Hello,

I run the exhibits workshop for a group of science centres. We want a free-standing robot that plays Go and Gomoku with real stones against a seated visitor, across its own table. It should read as a character, with a face, a body and an arm. We plan to build 20 a year for our own halls.

It plays on 19 x 19 lines, spaced 22 mm across and 23.7 mm deep, with ordinary stones 22 mm wide and 8 mm thick, of 3 to 6 g. Rate the pick-up for 20 g. Each stone should land within 3 mm of its crossing, and a move should take under 8 seconds. The robot must notice the visitor's moves by itself, in daylight or under spotlights. It should hold 180 stones of its own colour.

Visitors lean on the table, so allow 500 N at its edge. The top belongs at ordinary table height, with 600 mm of knee room. Children will reach in while it plays: a trapped hand must not be squeezed harder than the 140 N that ISO/TS 15066 allows for adults. We need a stop button, and the arm must stay up when the power fails.

We may not drill the floor. Everything, moving parts included, must stay within 1.2 m by 1.5 m. It travels between halls as two loads of at most 60 kg each, through doors 800 mm wide and 2 m high. Power is one 230 V socket, 350 W at most.

We are a sheet-metal and machining shop. At this number we make no moulds or press tools, and our deburring tumbler takes nothing longer than 300 mm. Our fitters must be able to repair the robot in the hall with hand tools.

Regards,
Head of exhibits

The designer's answer:

**What the board asks of the arm**

The grid measures 396 x 427 mm. I put the robot behind the table, facing the visitor, with its shoulder 410 mm above the top. The arm's plane lies 198 mm to one side, so the farthest crossing is 793 mm ahead of the shoulder. The waist needs 57° for the grid and 28° the other way for the stone bowl, so it gets -30° to +60°.

**Getting there without hitting the pedestal**

| Layout | At the brief's limits | Result |
|---|---|---|
| Gantry | Spans grid and bowl, 630 mm, with rails beside the board | A frame stands between the two players |
| Equal links of 437 mm, elbow forward | At the near line the elbow is 436 mm ahead, at face height | Moves toward the visitor's face |
| Equal links, elbow back | At the near line the elbow hangs at about 750 mm, below the 845 mm deck; a rod 175 mm from the waist axis meets the pedestal's corner at 183 mm | Collides |
| Links of 265 and 610 mm, elbow back | The elbow's inner hub hangs no lower than 1155 - 265 - 16 = 874 mm | Chosen; 29 mm above the deck |

The far crossing needs a span of 837 mm from shoulder to wrist. The links give about 857 mm at their 155° limit.

**Keeping weight out of the arm**

A motor, gearbox and brake weigh 1.8 kg. At the elbow they would add 1.8 x 9.81 x 0.265 = 4.7 N m to the shoulder's load and overload its drive. The elbow motor therefore stays in the torso and works the forearm through a 55 mm crank and a rod.

The suction cup must stay upright. A wrist motor would add weight and leads at the far end, so two levelling rods do this instead.

| Axis | Needed | Available |
|---|---|---|
| Shoulder | 3.0 N m, with the whole estimated 1.17 kg put at the elbow | 6 rated, 11 peak |
| Elbow | 2.4 N m, with 0.37 kg put at the cup | 4 rated, 10 peak |
| Waist | 0.4 kg m² to turn; 5 N m reaches 60°/s in 0.08 s | 5 rated, 10 peak |

All three axes use the same stepper, brake and 10:1 gearbox. A belt doubles the waist's ratio to 20:1. Each 1.5 N m brake could hold 15 N m through its gearbox, which is itself rated at 12, so the arm stays up without power. Absolute encoders read the driven shafts, so no homing run is needed.

**Touching a stone**

The cup's 8.8 mm mouth at 0.55 bar pulls 3.3 N; a 20 g load weighs 0.2 N. The cup rides on a sprung plunger with 5 mm of travel, which takes up height errors.

**Seeing moves in any light**

Cameras alone lose the board behind hands and reflections. A lamp and a light sensor therefore lie under every crossing, below 4 mm glass and a 4 mm hole. Each reading is judged against its neighbours, not a fixed level. Two cameras in the eyes add a view of the game.

**One stone at a time**

A leaning 1.5 litre drum holds the stones; 180 fill about 0.6 litre. A disc with six pockets lifts them singly into a duct 11 mm high, too low for a 22 mm stone to turn over. They end in a 23.2 mm nest, where the cup finds them.

**What the workshop makes**

Twenty a year without moulds points to cut, folded, turned and printed pieces.

| Pieces | Material | Process and what it asks |
|---|---|---|
| Base plate, deck | S235 steel, 8 and 6 mm | Laser; flat, welded to the cabinet |
| Cabinet, torso shell, pods | DC01 steel, 1.5 and 1.2 mm | Laser, brake; straight bends, inside radius equal to thickness |
| Arm covers | 5052-H32, 1 mm | Laser, brake, weld |
| Upper arm, crank, elbow triangle | 6061-T6, 10 and 8 mm | Laser; pivots then cut in one set-up, so centres agree |
| Shafts, waist spindle | C45 | Turned, journals ground last |
| Torso rails | 6063-T6 profile | Sawn, tapped |
| Forearm tube | 6061-T6 | Sawn, bonded to milled ends |
| Eyes, feeder drum and disc | PA12 | Powder printing; free shapes |
| Feeder chute | Clear resin | Printed; lets the stone sensor's beam through |
| Table top, board face | MDF, plywood | Routed |
| Table frame | S235 box tube | Sawn, welded |

The upper arm is 303 mm long, too long for the tumbler, so its edges are broken on the mill.

Motors, gearboxes, brakes, bearings, belts, pump, power supply, computer and cameras are bought.

**A table to lean on**

At the front edge, 500 N acts 87 mm beyond the legs' centres: 44 N m. The table's 20 kg resists with about 46 N m, which is too close. Two steel ties join the table to the pedestal, so the robot's weight helps. The 30 x 50 mm apron sees about 44 MPa beside its screw-access holes, against a yield of 235.

**Leads through a turning waist**

Seven leads pass up the spindle's 28 mm bore. Clips above and below leave 188 mm free. Clamped at mid-range, the bundle twists 45° each way, or 240° per metre, so torsion-rated leads are needed. The air hose makes a preset bow over the elbow.

**Building and repairing it**

The pedestal is welded and painted, then takes the waist and a tray of electronics loaded on the bench. The torso frame follows with its drives, then shell, shoulder cartridge, arm, head and covers. The table comes last. Its leads unplug at the pedestal's rear panel, and two bolts release the ties. Six screws open the torso's back.

**Check against the brief**

| Target | Verdict |
|---|---|
| Reads as a character | Face, body and arm are drawn; the buyer has still to judge them |
| All crossings, 20 g | Met; reach about 815 mm for 793 |
| Within 3 mm | To be tested; gearbox play alone adds up to 0.6 + 0.4 + 0.9 = 1.9 mm |
| Under 8 s | To be tested; about 4 s planned for one stone. Each captured stone carried to the bowl adds about 4 s, so one capture brings a move to the limit and more take it past; I have to ask the buyer whether it covers captures |
| Notices moves in any light | To be tested in the halls |
| 180 stones | Met; 0.6 of 1.5 litres. Now and then the very last one stays in the drum, so a spare stone or two must go in as well |
| 500 N at the edge | Not shown yet: the table alone holds 46 N m against 44. What the ties add, each through one M5 bolt in the cabinet's 1.5 mm front, has to be worked out, and the front backed with a plate if it is too little |
| Table height, 600 mm knee room | Met; 745 and 670 mm |
| 140 N on a hand | Missed near the pivots, most of all at the open crank: 10 N m / 55 mm = 182 N across it, and up to 430 N along its rod at the ends of its range. At the cup about 19 N down, besides the arm's own weight, and 32 N sideways; the push along the stretched arm is to be measured. Covers that move with the links must shut in crank, rods and pivots, with no gap for a child's finger in any pose; their weight has to be added to the shoulder's and elbow's loads. The elbow passes 29 mm over the deck, because the waist stands on a riser 40 mm high: one of 15 mm would leave 4 mm, too little for a cover and a trap for a finger lying there. With a cover of up to 4 mm, the 29 mm leave the 25 mm that ISO 13854 asks for a finger |
| Stop button, arm stays up | Met; the stop cuts all drives and applies the brakes |
| 1.2 x 1.5 m | Met in play; 1.02 x 1.35 m with the elbow's sweep. Stretched out at both ends of the waist's travel, the arm could span about 1.3 m, so the controller keeps it over the table |
| Two loads of 60 kg | Table met; robot open. I estimated 46 and 20 kg, but a sum over the drawn pieces comes to about 52 and 22. That leaves the robot 8 kg for leads, linkage covers and outriggers, so weigh the first one; if it is over, the outriggers must travel with the table |
| Doors | Met; robot 620 wide and 1650 high, table 640 once its ties are unscrewed too (854 with them) |
| 350 W | Branch fuses total 14.3 A, 343 W at 24 V, but the supply's own losses come on top, so they don't guarantee the limit. The real loads have to be summed, and the drivers' currents cut if need be; mains draw to be tested |
| No moulds or press tools, 300 mm tumbler | Met; the edges of larger pieces are broken on the mill or dressed by hand |
| Repair with hand tools | Met for all that is screwed on; pressed bearings and bonded rods have to be swapped as spare assemblies |
| No floor fixing | Nothing is drilled, but a safe stand without the table is missed: the robot then tips at about 451 N x 0.278 / 1.305 = 96 N at the torso's top. Screw-on outriggers must widen its stance whenever it is neither tied to the table nor strapped to a trolley; their length has to be worked out for a push at the head, and their weight counts toward the 60 kg. A sideways push in play is still to be checked, as the table adds only its 20 kg, through two thin ties; if that is too little, the outriggers stay on |

Other trade-offs:
- A cover of the full 4 mm under the elbow would leave nothing over the deck for build error, so it must be thinner or the riser higher.
- Stones 22 mm wide on a 22 mm pitch touch their neighbours, so a placed stone can nudge the next. Full rows have to be tried; if stones end up more than 3 mm off, I must ask the buyer for narrower ones.
- Some like plugs on the controller boards can be swapped without electrical harm, so their leads are labelled. A swapped encoder plug would still send a joint to the wrong place, so the arm's two encoder leads are coded at both ends: their 8-pole plugs carry six cores and have one spare pole blocked, a different one for each joint, and only that joint's sockets lack the pin. A swapped drive plug would move the wrong joint, and the bought drivers and motors all have the same sockets, so the controller stops as soon as a joint's own encoder doesn't follow.

I still have to draw the linkage covers and the outriggers: the model below lacks both, and I won't release it for the halls without them.

design.py (build123d, millimetres) builds the pieces and their assembly, and ends with product, the parts list, where each made piece names the folder of its shop programs. Its other words: bodies: what moves as one, the first standing still; joins: how the copies of a body hold; joints: a tree, each at 0 in the pose drawn; stops: copies that meet at the end of a range; loops: pins that close a linkage; couples: gears, screws, belts and cables; springs: their two ends; cables: drawn only; order: each copy with the way it comes from, and how far; show: about six seconds of the product at work; carries: the load of its use; yearly: how many are made in a year; spec: the ratings, loads, sizes and flows of such a product; drives: what moves each axis; tools: tool points with their payload. Part 1 of 5:

FILE: design.py
"""Go and Gomoku robot: a torso on a waist, with a parallel-linkage arm, behind its sensing board."""
import math
from functools import cache

from build123d import *


RIGHT, BACK, UP = Vector(1, 0, 0), Vector(0, 1, 0), Vector(0, 0, 1)
LEFT, FRONT, DOWN = -RIGHT, -BACK, -UP
ON, UNDER = (Align.CENTER, Align.CENTER, Align.MIN), (Align.CENTER, Align.CENTER, Align.MAX)
PITCH = {2: 0.4, 2.5: 0.45, 3: 0.5, 4: 0.7, 5: 0.8, 6: 1, 8: 1.25, 10: 1.5}  # ISO metric coarse
CLEAR = {3: 3.4, 4: 4.5, 5: 5.5, 6: 6.6, 8: 9}
SEAT_GRIP = 0.02  # bearing seats are N7: this much under the outer ring
PIN_GRIP, JOURNAL_GRIP = 0.02, 0.01  # dowel holes are reamed under size; journals are ground to k5
CLINCH = {4: (5.4, 7.9, 2), 5: (6.4, 8.7, 2)}  # hole, body, height


def polar(r, angle):
    return (r * math.cos(math.radians(angle)), r * math.sin(math.radians(angle)))


def ring_of(r, count, start=0):
    return [polar(r, start + 360 * k / count) for k in range(count)]


def corners(dx, dy, x=0, y=0):
    return [(x + i * dx, y + j * dy) for i in (-1, 1) for j in (-1, 1)]


def at(x, y, z, way=UP):
    """A place whose own +z points along way."""
    return Plane((x, y, z), z_dir=way).location


def upright(x, y, z, way):
    """A place whose own +z points along way, with its own +y up."""
    return Plane((x, y, z), x_dir=UP.cross(way), z_dir=way).location


# ---------------------------------------------------------------- pedestal
PED_W, PED_D, PED_TOP, PED_T, PED_LIP = 334, 156, 845, 1.5, 24
BASE_W, BASE_D, BASE_T, FOOT_H = 600, 170, 8, 25
RUNNER, RUNNER_L, RUNNER_X, FOOT_Y, FOOT_L = (40, 25, 2), 620, 278, 290, 72  # box tube: width, height, wall
FEET = corners(RUNNER_X, FOOT_Y)
BASE_PLUGS, BASE_PLUG_D = corners(RUNNER_X, 50), 8  # they hold the plate on the mill, and are then plug-welded to the runners
DECK_T, DECK_HOLE = 6, 130
BASE_TOP, DECK_UNDER = FOOT_H + BASE_T, PED_TOP - DECK_T
PED_MID, PED_H = (BASE_TOP + DECK_UNDER) / 2, DECK_UNDER - BASE_TOP
PANEL_W, PANEL_H, PANEL_T, PANEL_OFFSET = 326, 400, 1.2, 201
PANEL_HOLES, VENT_PITCH = corners(152, 180), 8
FAN_AT, FAN_HOLES = (-70, 78.5), corners(25, 25, -70, 78.5)  # 60 mm fan
INLET_AT, INLET_CUT = (-90, -143.5), (47, 27.5)  # IEC C14 inlet with switch and fuse
PANEL_EARTH, BASE_EARTH = (-130, -115), (135, 30)
PANEL_SOCKETS, PANEL_SOCKET_D = [(125, 3.5), (125, -26.5), (125, -56.5), (-125, 13.5), (-52, 153.5)], 16  # M12 sockets for board, feeder, stone sensor, stop button and service lead
ANGLE_W, ANGLE_T, ANGLE_L, ANGLE_Y = 40, 3, 690, -57
TRAY_W, TRAY_H, TRAY_T, TRAY_Z = 282, 600, 4, BASE_TOP + ANGLE_L / 2
TRAY_HOLES, TRAY_NOTCH = corners(134, 215), (-70, 230)  # the notch passes under the waist drive
SUPPLY_AT, RAIL_AT, EARTH_AT, CONTROL_AT, COMPUTER_AT = (-5, -215), (30, -85), (-110, -110), (-65, 180), (65, 225)
SUPPLY_HOLES, RAIL_HOLES, COMPUTER_HOLES = corners(75, 25), [(-65, 0), (65, 0)], corners(40, 64)
DRIVERS, DRIVER_HOLES = [(x, 60) for x in (-88, 0, 88)], [(0, -56), (0, 56)]
CONTROL_W, CONTROL_H, CONTROL_HOLES, PCB_T, CONTROL_LIFT = 120, 90, corners(55, 40), 1.6, 8
RELAY_SIZE, TERMINALS_SIZE = (22.5, 99, 92), (52, 56, 48)
NAME_W, NAME_H, NAME_T, NAME_Z = 162, 100, 2, 773

# ---------------------------------------------------------------- drives
MOTOR_W, MOTOR_L, MOTOR_PILOT, MOTOR_HOLES = 57, 56, 38.1, corners(23.57, 23.57)  # NEMA 23 face
GEARBOX_L, GEARBOX_RATIO, BRAKE_L, BRAKE_HOLES = 53, 10, 34, ring_of(24, 2)
PLATE_W, PLATE_H, PLATE_T, PLATE_POSTS = 110, 76, 6, corners(45, 25)
BELT_SLACK, BELT_TAKE_UP = 9, 3  # how far a belt drive slides toward its pulley, and away from it
PILLAR_W, LONG_PILLAR, WAIST_PILLAR, SHORT_PILLAR = 16, 110, 75, 60
BELT_PITCH, BELT_SINK, BELT_BACK, BELT_W = 5, 0.57, 1.7, 15  # HTD 5M
WAIST_TEETH, PINION_TEETH, ELBOW_TEETH, WAIST_CENTRES, ELBOW_CENTRES = 60, 30, 36, 110, 85
RING_D, RING_W = 60, 6  # nonius rings of 64 and 63 pole pairs; each chip stands 0.5 off its ring
ENCODER_W, ENCODER_H, ENCODER_HOLES, ENCODER_LIFT = 16, 33, [(0, -13), (0, 13)], 20  # the arm's boards go in between two pillars
SENSOR_T, SENSOR_REACH, GROMMET_D = 3, 45 + PILLAR_W / 2, 12  # the plates that carry the encoder boards

# ---------------------------------------------------------------- waist
RISER_W, RISER_H, RISER_BOLTS = 150, 40, corners(62, 62)  # so high that a finger has room between deck and elbow
RISER_TOP = PED_TOP + RISER_H
WAIST_BEARING, WAIST_L, WAIST_D, WAIST_FLANGE, WAIST_SCREWS = (40, 68, 15), 65, 80, 106, ring_of(47, 4, 45)  # 7008
WAIST_Z = RISER_TOP - WAIST_L
SPINDLE_Z, SPINDLE_BORE, SPINDLE_NOSE, SPINDLE_FLANGE, SPINDLE_SCREWS = 771, 28, 38, 72, ring_of(29, 6)
TURNTABLE_D, TURNTABLE_H, TURNTABLE_Z, TURNTABLE_PILOT, FLOOR_BOLTS = 130, 16, RISER_TOP + 2, 40, ring_of(50, 4, 45)
WAIST_BELT_Z, SPINDLE_FLAT = 779.5, (17, 27)
WAIST_RING_Z, BRACKET_HOLES = 798, [(-82, -12), (-82, 12)]
# A clip holds the bundle of leads below the spindle and another above it, so that it twists between them
BUNDLE_D, BUNDLE_Z, BUNDLE_ARM, BUNDLE_CLIP_T, BUNDLE_POST = 13, (735, 935), 15, 1.5, 45
BUNDLE_LEADS = [polar(4, 345), polar(3.5, 230), polar(3.5, 80), polar(5.25, 30), polar(4.75, 295), polar(5, 135), polar(5, 170)]  # squeezed side by side in the clips
HARNESS_X, HARNESS_HOLES = -BUNDLE_D / 2 - BUNDLE_CLIP_T, [(-28, BUNDLE_ARM), (-42, BUNDLE_ARM)]
WAIST_RANGE, STOP_R, STOP_Z, STOP_ANGLE, STOP_D = (-30, 60), 80, 894, 75, 8
# The stop pin meets each buffer from the side, so the buffer is a sleeve on the shoulder of a steel screw
BUFFER_D, BUFFER_BORE, BUFFER_H, BUFFER_THREAD, BUFFER_THREAD_L, BUFFER_PAST = 14, 8, 12, 6, 11, 9  # the last: degrees from the range's end to its middle
BUFFERS = [polar(STOP_R, STOP_ANGLE + a) for a in (WAIST_RANGE[0] - BUFFER_PAST, WAIST_RANGE[1] + BUFFER_PAST)]

# ---------------------------------------------------------------- torso
SKIN, TORSO_HALF, TORSO_Z, TORSO_TOP = 1.2, 144, TURNTABLE_Z + TURNTABLE_H, 1305
TORSO_BACK = 95
SHOULDER_Z = 1155
# Side views are drawn about the shoulder axis: x forward, y up, z outboard.
TORSO_LINE = [(95, TORSO_Z - SHOULDER_Z), (95, -66), (105, -55), (105, 50), (50, TORSO_TOP - SHOULDER_Z), (-TORSO_BACK, TORSO_TOP - SHOULDER_Z)]
SIDE_T, FLOOR_T, FLOOR_D, RAIL_W, RAIL_CORE, NECK_PLATE_T = 6, 6, 184, 30, 5, 6
SHELL_PLAY = 1  # between frame and shell, across and under the roof
SIDE_IN, FLOOR_TOP, NECK_UNDER = TORSO_HALF - SIDE_T, TORSO_Z + FLOOR_T, TORSO_TOP - SKIN - SHELL_PLAY - NECK_PLATE_T
FAR_IN = SIDE_IN - SHELL_PLAY
LOW_RAIL, HIGH_RAIL, RAIL_BOLT_X = 70, 34, 50
RAIL_ENDS = [(s * LOW_RAIL, FLOOR_TOP + RAIL_W / 2 - SHOULDER_Z) for s in (-1, 1)] + [(s * HIGH_RAIL, NECK_UNDER - RAIL_W / 2 - SHOULDER_Z) for s in (-1, 1)]
SKIN_SCREWS, BACK_SCREW_Z = [(-78, -195), (78, -195)], (950, 1100, 1260)
TORSO_CONTROL_AT, HOSE_HOLE, BUSH_D = (0, -160), (28, 54), 9
SPEAKER_AT, SPEAKER_HOLES, BACK_VENTS = (60, 1240), corners(21, 21), [(0, 990), (-50, 1240)]
GRILLE, GRILLE_D = [(0, 0), *ring_of(8, 6), *ring_of(16, 12)], 4  # the speaker's holes
PUMP_AT, PUMP_PLATE, PUMP_MOUNTS, MOUNT_H = (-96, 0), (78, 104, 3), corners(31, 45), 10
PUMP_PARTS = {"Pump": ((-18, 0), 31), "Valve": ((20, 29), 13), "Filter": ((20, 0), 0), "Vacuum sensor": ((20, -32), 13)}  # place, half the span of its screws
AIR_H, BARB_L, PORTS, PUMP_PORTS, TORSO_EARTH = 34, 7, [(-5.5, 0), (5.5, 0)], [(0, -18), (0, 18)], (100, -30)
POD_W, POD_POSTS = 85, [(-40, 64), (40, 64), (-18, 80), (18, 80)]  # the posts stand above the sweep of crank and drive rod
POD_FRONT, POD_CREASE, POD_ROOF, POD_HALF, POD_CUT = 60, 53, 25, 93, -40
HOOD_EAVE = 61  # the rear slope of the hood's wall ends this high, so that the drive rod passes under it
LIGHT_Z, BEZEL_D, BEZEL_H, BEZEL_BODY, BEZEL_L, LENS_D, LENS_T = 1155, 66, 4, 60, 20, 52, 3
BEZEL_BORE, LAMP_D, LAMP_HOLES = 44, 57, ring_of(25, 3, 90)  # the board passes the nut, so the lamp comes out forward

# ---------------------------------------------------------------- arm; levels are distances outboard of the middle
UPPER_L, UPPER_DROP, FORE_L, FORE_DROP = 265, 26, 610, 23  # hanging plumb, the elbow passes over the corner of the deck
CRANK_L, ANCHOR, ANCHOR_STUD, ANCHOR_TAP, LEVEL_PIN = 55, polar(90, 160), 15, 9.5, polar(40, 70)
HOUSING_D, HOUSING_IN, HOUSING_OUT, HOUSING_PILOT, HOUSING_FLANGE, HOUSING_SCREWS = 72, 134, 188, 64, 100, ring_of(43, 4)
CRANK_BEARING, SHAFT_BEARING = (35, 55, 10), (12, 28, 8)  # 6907, 6001
ELBOW_BEARING, TRIANGLE_BEARING, PIVOT_BEARING = (12, 28, 8), (12, 21, 5), (5, 13, 4)  # F6001, F6801, F695
ELBOW_FLANGE, TRIANGLE_FLANGE, PIVOT_FLANGE = (30.5, 1.5), (23, 1.1), (15, 1)  # diameter, width
FLANGE_PLAY = 0.4  # every seat is this much shorter than the span of its two flanges, so that a screw clamps only inner rings
ELBOW_SEAT, TRIANGLE_SEAT, PIVOT_SEAT = (size[1] - SEAT_GRIP / 2 for size in (ELBOW_BEARING, TRIANGLE_BEARING, PIVOT_BEARING))  # small rings take half the grip: stock undersize reamers
PIN_SINK, ELBOW_SINK = 0.9, 1.5  # room for the screws' shoulders, so that the heads clamp rings and spacers
HOLLOW_IN, HOLLOW_OUT, HOLLOW_NOSE, CRANK_FLAT, SHAFT_IN = 89, 197, 32, 9, 57
ELBOW_BELT_LEVEL, ELBOW_RING_LEVEL, SHOULDER_RING_LEVEL, RING_HUB_IN, RING_HUB_SCREW = 99, 118, 78, 71, 74.5
CRANK_IN, CRANK_T, CRANK_D, CRANK_SCREWS = 194, 8, 64, ring_of(23.5, 4, 45)
UPPER_IN, UPPER_T, UPPER_HUB, UPPER_ROOT, UPPER_TIP, CLAMP_X, SLIT_W = 217, 10, 20, 30, 15, -13, 1.5
FORE_LEVEL, TUBE_W, TUBE_T, TUBE_FROM, TUBE_TO, TONGUE_L, TUBE_SCREWS = 203, 15, 1.5, 36, 470, 40, (10, 30)
TUBE_R, HEAD_FACES, HEAD_R, TAIL_ROOT, TAIL_TOP, END_COLLAR = 0.3, (-7, 11.5), 18, 12, -1, 4
TRIANGLE_IN, TRIANGLE_T, TRIANGLE_HUB, SPOT_D, ELBOW_SHIM = 184, 8, 16, 25, 1
SPOT_DEPTH = round(TRIANGLE_T - 2 * (TRIANGLE_BEARING[2] - TRIANGLE_FLANGE[1]) + FLANGE_PLAY, 1)
DRIVE_ROD_LEVEL, UPPER_ROD_LEVEL, FORE_ROD_LEVEL = 208, 163, 178  # with the elbow raised, the upper level rod passes inboard of the fore rod's screw head
ROD_D, ROD_WALL, EYE_R, EYE_FLAT, EYE_SHANK, EYE_L, EYE_SOCKET = 6, 1, 9.5, 11, 9, 28, 14
EYE_T = 2 * (PIVOT_BEARING[2] - PIVOT_FLANGE[1]) - FLANGE_PLAY
WRIST_T, WRIST_FOOT, WRIST_TOE, TIP_AHEAD, TIP_LEVEL, TIP_TRAVEL = 3, -7, 207, 45, 198, 5
COVER_T, COVER_IN, COVER_TOP = 1, 233, -18
# Cover outlines: x along the upper arm, y toward its underside.
SHOULDER_COVER, SHOULDER_COVER_OUT = [(-4, COVER_TOP), (-12, -2), (19, 35), (132, 35)], 285
ARM_COVER, ARM_COVER_OUT = [(132, COVER_TOP), (132, 42), (300, 42), (300, 7), (275, COVER_TOP)], 320
ELBOW_COVER, ELBOW_COVER_IN, ELBOW_COVER_OUT = [(250, 42), (250, 78), (300, 78), (300, 42)], 218, 305
BEARER_W, BEARER_H, BEARER_HOLES, BEARER_SCREW, SHORT_BEARERS, LONG_BEARERS = 10, 16, (0, 10), 238, (76,), (164, 235)
HOSE_D, TUBE_TIE, END_TIE, ARM_TIES = 5, 175, 495, (105, 200)
ARM_SLOTS, ARM_SLOT_W = ((90, 150), (178, 221)), 14
ARM_POCKET, ARM_POCKET_DEPTH = (22, 62), 4  # blind where the arm passes the hood's edge, so that it takes no finger

# ---------------------------------------------------------------- head
NECK_D, COLLAR_D, COLLAR_H, NECK_H, NECK_GROOVES, STALK_D, NECK_BORE = 40, 49, 15, 78, (31, 47, 63), 16, 10
HEAD_Z, HEAD_HALF, HEAD_D, HEAD_H, NECK_DOWEL = 1416, 21, 24, 18, (18, 0)
NECK_SPIGOT, STALK_SHOULDER, DOG_POINT = 26, 18, (3.5, 2.5)  # the set screw's point: diameter, length
# Eyes are drawn about the pivot: x outward, y up, z forward.
EYE_FRONT, EYE_BACK, EYE_WALL, EYE_PAD = 45, -40, 2.5, 27
PUPIL, PUPIL_D, PUPIL_T, CAMERA_HOLES, CAMERA_Z = (52.5, 5.5), 31, 2, corners(14, 14), 24
DISH_D, DISH_DEPTH = 40, 0.8  # the shallow dish round each window
EYE_BOSSES = [(44, -24), (97, 22)]
AERIAL_FOOT, AERIAL_LEAN, AERIAL_D, AERIAL_L, AERIAL_THREAD, AERIAL_IN = (84, 50, -10), 16, 3, 195, 6, 4

# ---------------------------------------------------------------- table and board
TABLE_TOP, TABLE_BACK = 745, -292
TABLE_W, TABLE_D, TABLE_T, TABLE_R = 1020, 640, 25, 20
TABLE_Y, TABLE_UNDER = TABLE_BACK - TABLE_D / 2, TABLE_TOP - TABLE_T
LEG_W, LEG_X, LEG_Y, GLIDE_H, APRON_H, FRAME_WALL = 30, 400, (-845, -315), 12, 50, 1.5
LEGS, LEG_MID = [(s * LEG_X, y) for s in (-1, 1) for y in LEG_Y], sum(LEG_Y) / 2
APRON_L, CROSS_L, APRON_SCREWS, CROSS_SCREWS, ACCESS_D = 2 * LEG_X - LEG_W, LEG_Y[1] - LEG_Y[0] - LEG_W, (-330, -60, 60, 330), (-120, 120), 11
BOARD_Y, LINES, LINE_X, LINE_Y, LINE_W, LINE_DEPTH, POINT_D, MARGIN_X = -580, 19, 22, 23.7, 1.5, 0.8, 4, 216
GLASS_W, GLASS_T, FACE_W, FACE_D, FACE_T, FACE_R = 480, 4, 468, 466, 3, 6
FACE_SCREWS, FACE_HOLE, FACE_SINK = corners(187, 227.5), 3.2, 6
FACE_Z, WINDOW = TABLE_TOP - GLASS_T - 1 - FACE_T, (446, 436, 11)  # window: width, depth, offset
PAN_W, PAN_D, PAN_T, PAN_SCREWS, PAN_LIFT = 500, 466, 1.5, [(x, y) for x in (-160, 0, 160) for y in (-227, 227)], 12
COLUMNS, SENSOR_PANEL, SENSOR_HOLES = 5, (109, 434), [(s * 33, row * LINE_Y) for s, row in ((-1, -7.5), (1, -2.5), (-1, 2.5), (1, 8.5), (-1, 8.5))]
SENSOR_PANELS = [(COLUMNS * k + COLUMNS // 2 - LINES // 2) * LINE_X for k in range(4)]
TIE_X, TIE_W, TIE_T, TIE_Z, TIE_SCREWS, RIVET_NUT = 120, 40, 4, 575, [(-10, LEG_Y[1]), (10, LEG_Y[1])], (7, 10, 1)  # its hole, flange and lip
TIE_TOP = TABLE_UNDER - APRON_H - RIVET_NUT[2]
TIE_LINE = [(-PED_D / 2, TIE_Z - 20), (-PED_D / 2, TIE_Z + 35), (-290, TIE_TOP), (-330, TIE_TOP)]
STOP_AT, BOWL_AT = (350, -770), (-432, -382)
FEEDER_AT, FEEDER_BASE, FEEDER_WING = (-320, -689), (156, 96, 4), (20, 70)  # the wing runs back to this corner
FEEDER_SCREWS = [(-70, 62), (10, 62), (70, -40), (70, 40)]
# The drum leans away from the board and is cut off level: 1.5 litres
DRUM_AT, DRUM_TILT, DRUM_BORE, DRUM_WALL, DRUM_FLOOR, DRUM_RIM = (-10, -76, 128), 35, 166, 2.5, 4, 64
POCKETS, POCKET_D, POCKET_R, DISC_T = 6, 24, 70, 7
WIPER_R, WIPER_Z, WIPER_SPAN, WIPER_SCREWS = 55, (9, 17), (-60, 115), (-35, 35, 100)
# Duct and chute are too low for a stone to turn over in, and the nest is a well that it cannot slide back out of.
DUCT_Y, DUCT_W, DUCT_BORE, DUCT_GAP, DUCT_FACE = DRUM_AT[1] + POCKET_R, 32, 27, 11, 29
DUCT_LIP, DUCT_DIVE, DUCT_BEND, CHUTE_SLOPE, CHUTE_WALL = 12, 60, 35, 30, 2  # lip
NEST_X, NEST_D, NEST_FLOOR, NEST_STEP, NEST_WALL, STONE_D, STONE_H = 62, 23.2, 3, 10, 24, 22, 8
BODY_SCREWS, CHUTE_SCREWS = [(-58, DUCT_Y), (-20, DUCT_Y), (18, DUCT_Y)], [(42, -28), (42, 16)]
BEAM_ENDS, FOOT_T = [(NEST_X - 4, DUCT_Y + s * 31) for s in (1, -1)], 3  # a light beam crosses the clear nest; the feet of all that stands on the feeder's base
CLIPS, CLIP_ARM, TABLE_LEAD = [(-275, -440), (-360, -480), (-340, -460), (STOP_AT[0], -620)], 9, 4.5  # under the table

# ---------------------------------------------------------------- frames
SIDE = upright(0, 0, SHOULDER_Z, LEFT)
OTHER_SIDE = upright(0, 0, SHOULDER_Z, RIGHT)
UPPER = SIDE * Rot(0, 0, 180 + UPPER_DROP)
CRANK = SIDE * Rot(0, 0, 180 - FORE_DROP)
ELBOW = SIDE * Pos(polar(UPPER_L, 180 + UPPER_DROP))
FORE = ELBOW * Rot(0, 0, -FORE_DROP)
WRIST = ELBOW * Pos(polar(FORE_L, -FORE_DROP))
TIP = WRIST * at(TIP_AHEAD, WRIST_FOOT, TIP_LEVEL, BACK)
DRIVE_ROD = SIDE * Pos(*polar(CRANK_L, 180 - FORE_DROP), DRIVE_ROD_LEVEL) * Rot(0, 0, 180 + UPPER_DROP)
UPPER_ROD = SIDE * Pos(*ANCHOR, UPPER_ROD_LEVEL) * Rot(0, 0, 180 + UPPER_DROP)
FORE_ROD = ELBOW * Pos(*LEVEL_PIN, FORE_ROD_LEVEL) * Rot(0, 0, -FORE_DROP)
SHOULDER_DRIVE = SIDE * Pos(0, 0, SIDE_IN - LONG_PILLAR - PLATE_T)
ELBOW_DRIVE = SIDE * Pos(0, -ELBOW_CENTRES, SIDE_IN - SHORT_PILLAR - PLATE_T)
WAIST_DRIVE = Pos(WAIST_CENTRES, 0, DECK_UNDER - WAIST_PILLAR - PLATE_T) * Rot(0, 0, 90)
TRAY = upright(0, ANGLE_Y + ANGLE_T, TRAY_Z, BACK)
UPPER_PANEL, LOWER_PANEL = (upright(0, PED_D / 2, PED_MID + s * PANEL_OFFSET, BACK) for s in (1, -1))
TORSO_CONTROL = upright(FAR_IN, 0, SHOULDER_Z, LEFT) * Pos(TORSO_CONTROL_AT)
PUMP = Pos(*PUMP_AT, FLOOR_TOP + MOUNT_H)
BACK_COVER = upright(0, TORSO_BACK, 0, BACK)
LIGHT = upright(0, -TORSO_LINE[2][0], LIGHT_Z, FRONT)
HEAD = upright(0, 0, HEAD_Z, FRONT)
SENSOR_PLATE = upright(0, SENSOR_REACH, SHOULDER_Z, BACK)
ENCODERS = [upright(-SENSOR_REACH, 0, WAIST_RING_Z + RING_W / 2, RIGHT) * Rot(0, 0, 90),
            *(upright(-level - RING_W / 2, SENSOR_REACH, SHOULDER_Z, FRONT) for level in (SHOULDER_RING_LEVEL, ELBOW_RING_LEVEL))]
BOARD = Pos(0, BOARD_Y, 0)
FEEDER = Pos(*FEEDER_AT, TABLE_TOP + FEEDER_BASE[2])
DRUM = Pos(DRUM_AT) * Rot(0, -DRUM_TILT, 0)
FLIP = Rot(180, 0, 0)


# ================================================================ features
def level(z):
    return Plane.XY.offset(z)


def drill(face, points, d, depth=400):
    """Holes from face into the piece."""
    with Locations(face), Locations(*points):
        Cylinder(d / 2, depth, align=UNDER, mode=Mode.SUBTRACT)


def blind(face, points, d, depth):
    """Holes that end in the drill's point."""
    drill(face, points, d, depth)
    with Locations(face), Locations(*[(x, y, -depth) for x, y in points]):
        Cone(0, d / 2, 0.3 * d, align=UNDER, mode=Mode.SUBTRACT)


def tap(face, points, d, depth):
    """Blind threads, drilled three pitches deeper."""
    drill(face, points, d, depth)
    blind(face, points, d - PITCH[d], depth + 3 * PITCH[d])


def countersink(face, points, d, depth=400):
    """Seats for ISO 10642 heads."""
    drill(face, points, CLEAR[d], depth)
    with Locations(face), Locations(*points):
        Cone(CLEAR[d] / 2, 1.12 * d, 1.12 * d - CLEAR[d] / 2, align=UNDER, mode=Mode.SUBTRACT)


def lead_in(face, points, d, size=0.3):
    """A chamfer at the mouth of bores."""
    with Locations(face), Locations(*points):
        Cone(d / 2, d / 2 + size, size, align=UNDER, mode=Mode.SUBTRACT)


def pin_holes(face, points, d=4):
    """For the pivots' M4 shoulder screws."""
    drill(face, points, d)
    lead_in(face, points, d, PIN_SINK)


def block(x, y, z, mode=Mode.ADD):
    """A box between two values on each axis."""
    with Locations((sum(x) / 2, sum(y) / 2, sum(z) / 2)):
        Box(abs(x[1] - x[0]), abs(y[1] - y[0]), abs(z[1] - z[0]), mode=mode)


def boss(points, d, z, mode=Mode.ADD):
    """Cylinders between two heights."""
    with Locations(level(min(z))), Locations(*points):
        Cylinder(d / 2, abs(z[1] - z[0]), align=ON, mode=mode)


def outline(points, radii=0, plane=Plane.XY):
    """A polygon whose corners are rounded by one radius, or by one each."""
    radii = radii if isinstance(radii, (list, tuple)) else [radii] * len(points)
    area = sum(a[0] * b[1] - b[0] * a[1] for a, b in zip(points, [*points[1:], points[0]]))
    with BuildSketch() as shape:
        Polygon(*(points if area > 0 else points[::-1]), align=None)
        for point, r in zip(points, radii):
            if r:
                fillet(shape.vertices().sort_by_distance((*point, 0))[0], r)
    return plane * shape.sketch


def turned(profile):
    """Half the section of a round piece, from diameters and heights."""
    return outline([(d / 2, z) for d, z in profile], plane=Plane.XZ)


def wrapped(circles):
    """The outline that a band takes round circles (centre, radius), listed anticlockwise."""
    touches = []
    for (a, ra), (b, rb) in zip(circles, [*circles[1:], circles[0]]):
        way = math.degrees(math.atan2(b[1] - a[1], b[0] - a[0]) - math.acos((ra - rb) / math.dist(a, b)))
        touches.append((Vector(a) + polar(ra, way), Vector(b) + polar(rb, way)))
    with BuildSketch() as shape:
        with BuildLine():
            for (start, end), (onward, _) in zip(touches, [*touches[1:], touches[0]]):
                Line(start, end)
                TangentArc(end, onward, tangent=end - start)
        make_face()
    return shape.sketch


def folded(line, t, plane=Plane.XY):
    """The section of bent sheet: its face follows line, the metal lies to the left, and inside radii are t."""
    points = [Vector(p) for p in line]
    lefts = [UP.cross((b - a).normalized()) for a, b in zip(points, points[1:])]
    pairs = list(zip([lefts[0], *lefts], [*lefts, lefts[-1]]))
    inner = [p + (a + b) * t / (1 + a.dot(b)) for p, (a, b) in zip(points, pairs)]
    radii = [0, *(2 * t if a.cross(b).Z > 0 else t for a, b in pairs[1:-1]), 0]
    return outline([(p.X, p.Y) for p in points + inner[::-1]], radii + [3 * t - r if r else 0 for r in radii[::-1]], plane)


def box_tube(width, height, wall, plane=Plane.XY):
    with BuildSketch() as section:
        RectangleRounded(width, height, 2 * wall)
        RectangleRounded(width - 2 * wall, height - 2 * wall, wall, mode=Mode.SUBTRACT)
    return plane * section.sketch


def moved(points, by):
    return [(x + by[0], y + by[1]) for x, y in points]


# ================================================================ pedestal
def make_base_plate():
    with BuildPart() as plate:
        with BuildSketch():
            RectangleRounded(BASE_W, BASE_D, 3)
        extrude(amount=BASE_T)
        drill(level(BASE_T), [BASE_EARTH], 4)
        drill(level(BASE_T), BASE_PLUGS, BASE_PLUG_D)
    return plate.part


def make_runner():
    """Welded across each end of the base plate, it sets the feet wide."""
    with BuildPart() as runner:
        extrude(box_tube(*RUNNER, Plane.XZ), RUNNER_L / 2, both=True)
        drill(level(RUNNER[1] / 2), [(0, -FOOT_Y), (0, FOOT_Y)], 10.5)
    return runner.part


PANEL_NUTS = [(x, z + s * PANEL_OFFSET) for s in (1, -1) for x, z in PANEL_HOLES]


def make_cabinet():
    x, y = PED_W / 2, PED_D / 2
    with BuildPart() as cabinet:
        extrude(folded([(PED_LIP - x, y), (-x, y), (-x, -y), (x, -y), (x, y), (x - PED_LIP, y)], PED_T), PED_H / 2, both=True)
        drill(upright(0, y, 0, BACK), PANEL_NUTS, CLINCH[4][0], PED_T)
        drill(upright(0, -y, 0, FRONT), [(s * TIE_X, TIE_Z - PED_MID) for s in (-1, 1)], CLINCH[5][0], PED_T)
    return cabinet.part


def make_upright():
    with BuildPart() as angle:
        extrude(outline([(0, 0), (ANGLE_W, 0), (ANGLE_W, ANGLE_T), (ANGLE_T, ANGLE_T), (ANGLE_T, ANGLE_W), (0, ANGLE_W)]), ANGLE_L / 2, both=True)
        drill(Plane.XZ, [(PED_W / 2 - PED_T - x, z) for x, z in TRAY_HOLES if x > 0], 4)
    return angle.part


WAIST_POSTS = [(WAIST_CENTRES - y, x) for x, y in PLATE_POSTS]


def make_deck():
    with BuildPart() as deck:
        with BuildSketch():
            RectangleRounded(PED_W, PED_D, 2 * PED_T)
            Circle(DECK_HOLE / 2, mode=Mode.SUBTRACT)
        extrude(amount=DECK_T)
        drill(level(DECK_T), RISER_BOLTS, CLEAR[8])
        drill(level(DECK_T), BRACKET_HOLES, 4)
        countersink(level(DECK_T), WAIST_POSTS, 5)
    return deck.part


def service_panel(vents_at):
    with BuildSketch() as panel:
        RectangleRounded(PANEL_W, PANEL_H, 4)
        with Locations(*PANEL_HOLES):
            Circle(CLEAR[4] / 2, mode=Mode.SUBTRACT)
        for place, count, length in vents_at:
            with Locations(place), GridLocations(1, VENT_PITCH, 1, count):
                SlotOverall(length, 4, mode=Mode.SUBTRACT)
    return panel.sketch


def make_upper_panel():
    with BuildPart() as panel:
        extrude(service_panel([(FAN_AT, 5, 44)]), PANEL_T)
        drill(level(PANEL_T), FAN_HOLES, CLEAR[4])
        drill(level(PANEL_T), PANEL_SOCKETS, PANEL_SOCKET_D + 0.3)
        drill(level(PANEL_T), [PANEL_EARTH], CLEAR[4])
    return panel.part


def make_lower_panel():
    with BuildPart() as panel:
        extrude(service_panel([((x, -60), 10, 70) for x in (-85, 0, 85)]), PANEL_T)
        with Locations(INLET_AT):
            Box(*INLET_CUT, PANEL_T, align=ON, mode=Mode.SUBTRACT)
        drill(level(PANEL_T), [PANEL_EARTH], CLEAR[4])
    return panel.part


def make_tray():
    with BuildPart() as tray:
        with BuildSketch():
            x, y = TRAY_W / 2, TRAY_H / 2
            add(outline([(-x, -y), (x, -y), (x, y), (TRAY_NOTCH[0], y), TRAY_NOTCH, (-x, TRAY_NOTCH[1])], 6))
        extrude(amount=TRAY_T)
        top = level(TRAY_T)
        drill(top, TRAY_HOLES + moved(SUPPLY_HOLES, SUPPLY_AT), CLEAR[4])
        drill(top, [EARTH_AT] + moved(RAIL_HOLES, RAIL_AT) + moved(COMPUTER_HOLES, COMPUTER_AT) + [p for d in DRIVERS for p in moved(DRIVER_HOLES, d)], 4)
        drill(top, moved(CONTROL_HOLES, CONTROL_AT), 3)
    return tray.part


def make_nameplate():
    with BuildPart() as plate:
        with BuildSketch():
            RectangleRounded(NAME_W, NAME_H, 1)
        extrude(amount=NAME_T)
    return plate.part


# ================================================================ waist
def make_riser():
    with BuildPart() as riser:
        with BuildSketch():
            RectangleRounded(RISER_W, RISER_W, 4)
            Circle(WAIST_D / 2, mode=Mode.SUBTRACT)
        extrude(amount=RISER_H)
        top = level(RISER_H)
        tap(FLIP, RISER_BOLTS, 8, 14)
        tap(FLIP, WAIST_SCREWS, 5, 14)
        tap(top, BUFFERS, BUFFER_THREAD, 14)
        lead_in(at(0, 0, 0, DOWN), [(0, 0)], WAIST_D, 0.5)
    return riser.part


def make_waist_housing():
    seat, w = WAIST_BEARING[1] - SEAT_GRIP, WAIST_BEARING[2]
    pilot, flange = WAIST_D - 0.04, WAIST_L - RISER_H
    with BuildPart() as housing:
        revolve(turned([(seat + 1, 0), (WAIST_D - 1, 0), (WAIST_D, 0.5), (WAIST_D, flange - 8), (WAIST_FLANGE, flange - 8), (WAIST_FLANGE, flange), (pilot, flange),
                        (pilot, WAIST_L - 0.5), (pilot - 1, WAIST_L), (seat + 1, WAIST_L), (seat, WAIST_L - 0.5), (seat, WAIST_L - w), (seat - 6, WAIST_L - w),
                        (seat - 6, w), (seat, w), (seat, 0.5)]), Axis.Z)
        drill(level(flange), WAIST_SCREWS, CLEAR[5], 8)
    return housing.part


def journals(bearing_size, start, end):
    """Diameters and heights of two bearings' journals, with a relief between them."""
    d, _, w = bearing_size
    return [(d + JOURNAL_GRIP, start), (d + JOURNAL_GRIP, start + w), (d - 0.1, start + w), (d - 0.1, end - w), (d + JOURNAL_GRIP, end - w), (d + JOURNAL_GRIP, end)]


def make_waist_spindle():
    d = WAIST_BEARING[0]
    seat, shoulder, flange = WAIST_Z - SPINDLE_Z, RISER_TOP - SPINDLE_Z, TURNTABLE_Z - SPINDLE_Z
    with BuildPart() as spindle:
        revolve(turned([(SPINDLE_BORE + 1, 0), (SPINDLE_NOSE - 1, 0), (SPINDLE_NOSE, 0.5), (SPINDLE_NOSE, seat - 14), (d, seat - 13), (d, seat - 2), (d - 2.2, seat - 2),
                        (d - 2.2, seat + 1), *journals(WAIST_BEARING, seat + 1, shoulder), (d + 8, shoulder), (d + 8, flange), (SPINDLE_FLANGE - 0.04, flange), (SPINDLE_FLANGE - 0.04, flange + 7.5),
                        (SPINDLE_FLANGE - 1.04, flange + 8), (SPINDLE_BORE + 1, flange + 8), (SPINDLE_BORE, flange + 7.5), (SPINDLE_BORE, 0.5)]), Axis.Z)  # M40 x 1.5 under the seat
        drill(level(flange + 8), SPINDLE_SCREWS, 5, 8)
        block((-10, 10), (SPINDLE_NOSE / 2 - 1, d), SPINDLE_FLAT, Mode.SUBTRACT)  # flat for the pulley's set screw
    return spindle.part


STOP_PIN = Pos(0, 0, STOP_Z) * Rot(0, 0, STOP_ANGLE) * at(TURNTABLE_D / 2, 0, 0, RIGHT)


def make_turntable():
    d, h = TURNTABLE_D, TURNTABLE_H
    with BuildPart() as table:
        revolve(turned([(SPINDLE_FLANGE + 1, 0), (d - 2, 0), (d, 1), (d, h - 1), (d - 2, h), (TURNTABLE_PILOT, h), (TURNTABLE_PILOT, h + 3.5), (TURNTABLE_PILOT - 1, h + 4),
                        (SPINDLE_BORE + 4, h + 4), (SPINDLE_BORE + 2, h + 3), (SPINDLE_BORE + 2, 8), (SPINDLE_FLANGE, 8), (SPINDLE_FLANGE, 0.5)]), Axis.Z)
        countersink(level(h), SPINDLE_SCREWS, 5)
        drill(level(h), FLOOR_BOLTS, 6)
        drill(Pos(0, 0, -TURNTABLE_Z) * STOP_PIN, [(0, 0)], STOP_D - PIN_GRIP, 15)
    return table.part


def make_drive_plate():
    with BuildPart() as plate:
        with BuildSketch():
            with Locations((0, (BELT_TAKE_UP - BELT_SLACK) / 2)):
                RectangleRounded(PLATE_W, PLATE_H + BELT_SLACK - BELT_TAKE_UP, 6)
                with Locations(*PLATE_POSTS):
                    SlotCenterToCenter(BELT_SLACK + BELT_TAKE_UP, CLEAR[5], rotation=90, mode=Mode.SUBTRACT)  # the belt is slackened and tensioned along these
            Circle(MOTOR_PILOT / 2 + 0.15, mode=Mode.SUBTRACT)
        extrude(amount=PLATE_T)
        drill(level(PLATE_T), MOTOR_HOLES, CLEAR[4])
    return plate.part


GEARBOX_SEAT = MOTOR_PILOT + 0.03


def make_gearbox_plate():
    """Centres the shoulder's gearbox by its pilot, and itself by countersunk screws."""
    with BuildPart() as plate:
        with BuildSketch():
            RectangleRounded(PLATE_W, PLATE_H, 6)
        extrude(amount=PLATE_T)
        drill(FLIP, [(0, 0)], GEARBOX_SEAT)
        lead_in(FLIP, [(0, 0)], GEARBOX_SEAT, 0.5)
        drill(FLIP, MOTOR_HOLES, CLEAR[4])
        countersink(FLIP, PLATE_POSTS, 5)
    return plate.part


SENSOR_LEVEL = 101  # where the sensor plate is screwed to the pillars


def pillar(length):
    with BuildPart() as bar:
        Box(PILLAR_W, PILLAR_W, length, align=ON)
        tap(level(length), [(0, 0)], 5, 12)
        tap(at(0, 0, 0, DOWN), [(0, 0)], 5, 12)
    return bar.part


def make_long_pillar():
    with BuildPart() as bar:
        add(pillar(LONG_PILLAR))
        drill(upright(-PILLAR_W / 2, 0, 0, LEFT), [(0, SENSOR_LEVEL - SIDE_IN + LONG_PILLAR)], 4)
    return bar.part


def make_waist_pillar():
    return pillar(WAIST_PILLAR)


def make_short_pillar():
    return pillar(SHORT_PILLAR)


def make_sensor_bracket():
    low, x = BUNDLE_Z[0] - 8 - DECK_UNDER, -SENSOR_REACH
    foot = -DECK_HOLE / 2 - 28
    with BuildPart() as bracket:
        extrude(folded([(x, low), (x, 0), (foot, 0)], SENSOR_T, Plane.XZ), BUNDLE_ARM + 7, both=True)
        drill(level(0), BRACKET_HOLES, CLEAR[4], SENSOR_T)
        drill(Pos(0, 0, -DECK_UNDER) * ENCODERS[0], ENCODER_HOLES, 3, SENSOR_T)
        drill(Pos(0, 0, -DECK_UNDER) * ENCODERS[0], [(0, 0)], GROMMET_D, SENSOR_T)  # way to the board's plug
        drill(at(x, BUNDLE_ARM, BUNDLE_Z[0] - DECK_UNDER, RIGHT), [(0, 0)], 4, SENSOR_T)
    return bracket.part


def make_harness_bracket():
    h = BUNDLE_Z[1] - FLOOR_TOP
    with BuildPart() as bracket:
        extrude(folded([(HARNESS_HOLES[1][0] - 7, 0), (HARNESS_X, 0), (HARNESS_X, h + 8)], SENSOR_T, Plane.XZ.offset(-BUNDLE_ARM)), 7.5, both=True)
        drill(level(SENSOR_T), HARNESS_HOLES, CLEAR[4])
        drill(at(HARNESS_X, BUNDLE_ARM, h, RIGHT), [(0, 0)], 4, SENSOR_T)
    return bracket.part


# ================================================================ torso
def make_torso_floor():
    with BuildPart() as floor:
        with BuildSketch():
            RectangleRounded(2 * (TORSO_HALF - SHELL_PLAY), FLOOR_D, 3)
            Circle(TURNTABLE_PILOT / 2 + 0.15, mode=Mode.SUBTRACT)
        extrude(amount=FLOOR_T)
        top = level(FLOOR_T)
        drill(top, FLOOR_BOLTS, CLEAR[6])
        countersink(FLIP, corners(RAIL_BOLT_X, LOW_RAIL), 6)
        drill(top, moved(PUMP_MOUNTS, PUMP_AT), 3)
        drill(top, [TORSO_EARTH, *HARNESS_HOLES], 4)
    return floor.part


def rail_section():
    """Outline of a 30 x 30 profile with four 8 mm slots."""
    half = RAIL_W / 2
    slot = [(4, half), (4, half - 2.2), (8.2, half - 2.2), (8.2, half - 5), (4, half - 9.2)]
    side = [(half, half - 1), (half - 1, half), *slot, *[(-x, y) for x, y in slot[::-1]]]
    return [p for k in range(4) for x, y in side for p in [((x, y), (-y, x), (-x, -y), (y, -x))[k]]]


def make_rail():
    with BuildPart() as rail:
        extrude(outline(rail_section(), plane=level(-FAR_IN)), FAR_IN + SIDE_IN)
        drill(level(SIDE_IN), [(0, 0)], RAIL_CORE)
        for end in (at(0, 0, SIDE_IN, UP), at(0, 0, -FAR_IN, DOWN)):
            drill(end, [(0, 0)], 6, 16)
    return rail.part


def side_plate(windows):
    low, high = FLOOR_TOP - SHOULDER_Z, NECK_UNDER - SHOULDER_Z
    rear = -TORSO_BACK
    with BuildPart() as plate:
        extrude(outline([(rear, low), (90, low), (90, 68), (51, high), (rear, high)], 2), SIDE_T)
        for window in windows:
            extrude(outline(window, 10), SIDE_T, mode=Mode.SUBTRACT)
        drill(level(SIDE_T), POD_POSTS + SKIN_SCREWS, 4)
        for z in BACK_SCREW_Z:
            tap(at(rear, z - SHOULDER_Z, SIDE_T / 2, LEFT), [(0, 0)], 3, 8)
    return plate.part


SHOULDER_POSTS = PLATE_POSTS + moved(PLATE_POSTS, (0, -ELBOW_CENTRES))


def make_shoulder_plate():
    with BuildPart() as plate:
        add(side_plate([[(-60, -205), (60, -205), (60, -135), (-60, -135)]]))
        top = level(SIDE_T)
        drill(top, [(0, 0)], HOUSING_PILOT)
        lead_in(top, [(0, 0)], HOUSING_PILOT, 0.5)
        drill(top, [HOSE_HOLE], BUSH_D)
        drill(top, HOUSING_SCREWS, 5)
        drill(top, [ANCHOR], 6.1)
        countersink(top, RAIL_ENDS, 6)
        countersink(top, SHOULDER_POSTS, 5)
    return plate.part


def make_side_plate():
    with BuildPart() as plate:
        add(side_plate([[(-65, -95), (60, -95), (60, 30), (-65, 30)]]))
        drill(level(SIDE_T), moved(CONTROL_HOLES, TORSO_CONTROL_AT), 3)
        countersink(FLIP, [(x, -y) for x, y in RAIL_ENDS], 6)
    return plate.part


def make_packer():
    """Slid in from behind, it fills the play between side plate and shell."""
    with BuildPart() as packer:
        extrude(outline([(-88, -205), (88, -205), (88, 60), (70, 90), (-70, 90), (-88, 60)], 5), SHELL_PLAY)
        extrude(outline([(-65, -180), (65, -180), (65, 40), (-65, 40)], 10), SHELL_PLAY, mode=Mode.SUBTRACT)
        drill(level(SHELL_PLAY), POD_POSTS + SKIN_SCREWS, CLEAR[6])
    return packer.part


def make_neck_plate():
    with BuildPart() as plate:
        with BuildSketch():
            RectangleRounded(2 * RAIL_BOLT_X + 24, 2 * HIGH_RAIL + 24, 5)
        extrude(amount=NECK_PLATE_T)
        top = level(NECK_PLATE_T)
        drill(top, [(0, 0)], STALK_D + 0.5)
        drill(top, [NECK_DOWEL], 4 - PIN_GRIP)
        countersink(top, corners(RAIL_BOLT_X, HIGH_RAIL), 6)
    return plate.part


def make_torso_front():
    with BuildPart() as front:
        extrude(folded(TORSO_LINE, SKIN), TORSO_HALF, both=True)
        drill(at(TORSO_LINE[2][0], LIGHT_Z - SHOULDER_Z, 0, RIGHT), [(0, 0)], BEZEL_BODY + 0.4, SKIN)
        drill(at(0, TORSO_LINE[-1][1], 0, BACK), [(0, 0)], NECK_SPIGOT + 1, SKIN)
        drill(at(-NECK_DOWEL[1], TORSO_LINE[-1][1], -NECK_DOWEL[0], BACK), [(0, 0)], 5, SKIN)
    return front.part


def make_torso_wall():
    with BuildPart() as wall:
        extrude(outline([*TORSO_LINE, (-TORSO_BACK, TORSO_LINE[0][1])], [0, SKIN, 2 * SKIN, 2 * SKIN, 2 * SKIN, 0, 0]), SKIN)
        drill(level(SKIN), POD_POSTS + SKIN_SCREWS, CLEAR[4])
    return wall.part


def make_shoulder_wall():
    with BuildPart() as wall:
        add(make_torso_wall())
        for place, d in (((0, 0), HOUSING_FLANGE + 2), (ANCHOR, 13), (HOSE_HOLE, BUSH_D + 3)):
            drill(level(SKIN), [place], d)
    return wall.part


BACK_SCREWS = [(x, z) for x in (-FAR_IN - SIDE_T / 2, SIDE_IN + SIDE_T / 2) for z in BACK_SCREW_Z]


def make_torso_back():
    with BuildPart() as back:
        with BuildSketch():
            with Locations((0, (TORSO_Z + TORSO_TOP) / 2)):
                RectangleRounded(2 * (TORSO_HALF + SKIN), TORSO_TOP - TORSO_Z, 2)
            with Locations(*BACK_VENTS), GridLocations(1, VENT_PITCH, 1, 6):
                SlotOverall(90, 4, mode=Mode.SUBTRACT)
        extrude(amount=SKIN)
        drill(level(SKIN), BACK_SCREWS + moved(SPEAKER_HOLES, SPEAKER_AT), CLEAR[3])
        drill(level(SKIN), moved(GRILLE, SPEAKER_AT), GRILLE_D)
    return back.part


POD_SIDE = [(POD_ROOF, -POD_HALF), (POD_FRONT, -POD_CREASE), (POD_FRONT, POD_CREASE), (POD_ROOF, POD_HALF)]
HOOD_LINE = [(POD_FRONT, 1), *POD_SIDE[2:], (-POD_ROOF, POD_HALF), (-POD_FRONT, POD_CREASE)]


def make_pod_wall():
    """Half the wall of the closed pod."""
    with BuildPart() as wall:
        extrude(folded([(0, -POD_HALF), *POD_SIDE, (0, POD_HALF)], SKIN), POD_W)
    return wall.part


def make_pod_end():
    with BuildPart() as end:
        extrude(outline(POD_SIDE + [(-x, -y) for x, y in POD_SIDE], 2 * SKIN), SKIN)
        drill(level(SKIN), POD_POSTS, CLEAR[4])
    return end.part


def make_hood_wall():
    run = (POD_FRONT - POD_ROOF) * (POD_HALF - HOOD_EAVE) / (POD_HALF - POD_CREASE)
    with BuildPart() as wall:
        extrude(folded([*HOOD_LINE[:-1], (-POD_ROOF - run, HOOD_EAVE)], SKIN), POD_W)
    return wall.part


def make_hood_end():
    """Its lower edge is an arc that the arm crosses nearly square, so that the two close no wedge."""
    with BuildPart() as end:
        with BuildSketch() as shape:
            with BuildLine():
                Polyline(*HOOD_LINE, (-POD_FRONT, 1))
                ThreePointArc((-POD_FRONT, 1), (0, POD_CUT), HOOD_LINE[0])
            make_face()
            fillet(shape.vertices().filter_by_position(Axis.Y, POD_CREASE, POD_HALF), 2 * SKIN)
        extrude(amount=SKIN)
        drill(level(SKIN), POD_POSTS, CLEAR[4])
    return end.part


def make_bezel():
    seat = BEZEL_H - LENS_T - 0.5
    with BuildPart() as bezel:
        revolve(turned([(BEZEL_BORE, -BEZEL_L), (BEZEL_BODY - 2, -BEZEL_L), (BEZEL_BODY, 1 - BEZEL_L), (BEZEL_BODY, -3), (BEZEL_BODY - 2.2, -3), (BEZEL_BODY - 2.2, 0), (BEZEL_D, 0),
                        (BEZEL_D, BEZEL_H - 1.5), (BEZEL_D - 3, BEZEL_H), (LENS_D + 1.2, BEZEL_H), (LENS_D + 0.2, BEZEL_H - 0.5), (LENS_D + 0.2, seat), (BEZEL_BORE, seat)]), Axis.Z)  # M60 x 1.5
        for x, y in LAMP_HOLES:
            tap(at(x, y, -BEZEL_L, DOWN), [(0, 0)], 3, 8)
    return bezel.part

def make_bezel_nut():
    with BuildPart() as nut:
        revolve(turned([(BEZEL_BODY, 0), (71, 0), (72, 0.5), (72, 9.5), (71, 10), (BEZEL_BODY, 10)]), Axis.Z)
        for way in (RIGHT, LEFT):
            blind(at(*way * 36 + UP * 5, way), [(0, 0)], 4, 3)  # for a pin spanner
    return nut.part


def make_diffuser():
    with BuildPart() as lens:
        Cylinder(LENS_D / 2, LENS_T, align=ON)
    return lens.part


def make_sensor_plate():
    centres = [v + RING_W / 2 for v in (SHOULDER_RING_LEVEL, ELBOW_RING_LEVEL)]
    with BuildPart() as plate:
        extrude(outline([(68, -33), (134, -33), (134, 33), (68, 33)], 4), SENSOR_T)
        for x in centres:
            drill(level(SENSOR_T), [(x, 0)], GROMMET_D)  # way to the board's plug
            drill(level(SENSOR_T), moved(ENCODER_HOLES, (x, 0)), 3)
        drill(level(SENSOR_T), [(SENSOR_LEVEL, y) for _, y in PLATE_POSTS[:2]], CLEAR[4])
    return plate.part


PUMP_SCREWS = [(x + s * span * (name != "Pump"), y + s * span * (name == "Pump")) for name, ((x, y), span) in PUMP_PARTS.items() if span for s in (-1, 1)]


def make_pump_plate():
    w, d, t = PUMP_PLATE
    with BuildPart() as plate:
        with BuildSketch():
            RectangleRounded(w, d, 5)
        extrude(amount=t)
        drill(level(t), PUMP_MOUNTS, CLEAR[3])
        drill(level(t), PUMP_SCREWS + [PUMP_PARTS["Filter"][0]], 3)
    return plate.part


# ================================================================ shoulder and arm
def make_shoulder_housing():
    seat, w = CRANK_BEARING[1] - SEAT_GRIP, CRANK_BEARING[2]
    a, b, face, pilot = HOUSING_IN, HOUSING_OUT, TORSO_HALF, HOUSING_PILOT - 0.04
    with BuildPart() as housing:
        revolve(turned([(seat + 1, a), (pilot - 1, a), (pilot, a + 0.5), (pilot, face), (HOUSING_FLANGE, face), (HOUSING_FLANGE, face + 7.5), (HOUSING_FLANGE - 1, face + 8),
                        (HOUSING_D, face + 8), (HOUSING_D, 160), (HOUSING_D - 2, 160), (HOUSING_D - 2, 164), (HOUSING_D, 164), (HOUSING_D, b - 1), (HOUSING_D - 2, b),
                        (seat + 1, b), (seat, b - 0.5), (seat, b - w), (seat - 5, b - w), (seat - 5, a + w), (seat, a + w), (seat, a + 0.5)]), Axis.Z)
        drill(level(face + 8), HOUSING_SCREWS, CLEAR[5], 8)
    return housing.part


def make_crank_shaft():
    d, seat, w, a, b = CRANK_BEARING[0], SHAFT_BEARING[1] - SEAT_GRIP, SHAFT_BEARING[2], HOLLOW_IN, HOLLOW_OUT
    with BuildPart() as shaft:
        revolve(turned([(seat + 0.6, a), (HOLLOW_NOSE - 0.6, a), (HOLLOW_NOSE, a + 0.3), (HOLLOW_NOSE, HOUSING_IN - 10), (d - 2, HOUSING_IN - 10), (d, HOUSING_IN - 9),
                        (d, HOUSING_IN - 2), (d - 2.2, HOUSING_IN - 2), (d - 2.2, HOUSING_IN + 1), *journals(CRANK_BEARING, HOUSING_IN + 1, HOUSING_OUT), (d + 5, HOUSING_OUT), (d + 5, HOUSING_OUT + 1),
                        (56, HOUSING_OUT + 1), (56, CRANK_IN), (d - 0.04, CRANK_IN), (d - 0.04, b - 0.5), (d - 1.04, b), (seat + 0.6, b), (seat, b - 0.3), (seat, b - w),
                        (seat - 4, b - w), (seat - 4, a + w), (seat, a + w), (seat, a + 0.3)]), Axis.Z)  # M35 x 1.5 behind the seats
        drill(level(CRANK_IN), CRANK_SCREWS, 4, 5)
        block((HOLLOW_NOSE / 2 - 1, d), (-10, 10), (ELBOW_RING_LEVEL - CRANK_FLAT, ELBOW_RING_LEVEL), Mode.SUBTRACT)  # flat for the pulley's set screw
    return shaft.part


KEY_W, KEY_L, KEY_SINK, KEY_STAND = 4, 10, 2.5, 1.8  # DIN 6885 key 4 x 4 x 10
KEY_LEVELS, SHAFT_END = (SHAFT_IN + 6.5, UPPER_IN + UPPER_T / 2), SHAFT_BEARING[0] - 0.02


def make_shoulder_shaft():
    d, end = SHAFT_BEARING[0], UPPER_IN + UPPER_T + 1.5
    with BuildPart() as shaft:
        revolve(turned([(0, SHAFT_IN), (SHAFT_END - 1, SHAFT_IN), (SHAFT_END, SHAFT_IN + 0.5), (SHAFT_END, HOLLOW_IN), *journals(SHAFT_BEARING, HOLLOW_IN, HOLLOW_OUT),
                        (d + 4, HOLLOW_OUT), (d + 4, UPPER_IN), (SHAFT_END, UPPER_IN), (SHAFT_END, end - 0.5), (SHAFT_END - 1, end), (0, end)]), Axis.Z)
        with BuildSketch(Plane.YZ.offset(d / 2 - KEY_SINK)):
            with Locations(*[(0, z) for z in KEY_LEVELS]):
                SlotOverall(KEY_L, KEY_W - 0.02, rotation=90)
        extrude(amount=d, mode=Mode.SUBTRACT)
    return shaft.part


def make_ring_hub():
    """Carries the shoulder's ring magnet and shuts the shaft's bearings; its set screw lies clear of the ring."""
    d, h = SHAFT_BEARING[0], HOLLOW_IN - RING_HUB_IN
    with BuildPart() as hub:
        revolve(turned([(d + 0.6, 0), (HOLLOW_NOSE - 0.6, 0), (HOLLOW_NOSE, 0.3), (HOLLOW_NOSE, h - 2), (16, h - 2), (16, h), (d, h), (d, 0.3)]), Axis.Z)
        drill(at(0, HOLLOW_NOSE / 2, RING_HUB_SCREW - RING_HUB_IN, BACK), [(0, 0)], 4, HOLLOW_NOSE / 2)
    return hub.part
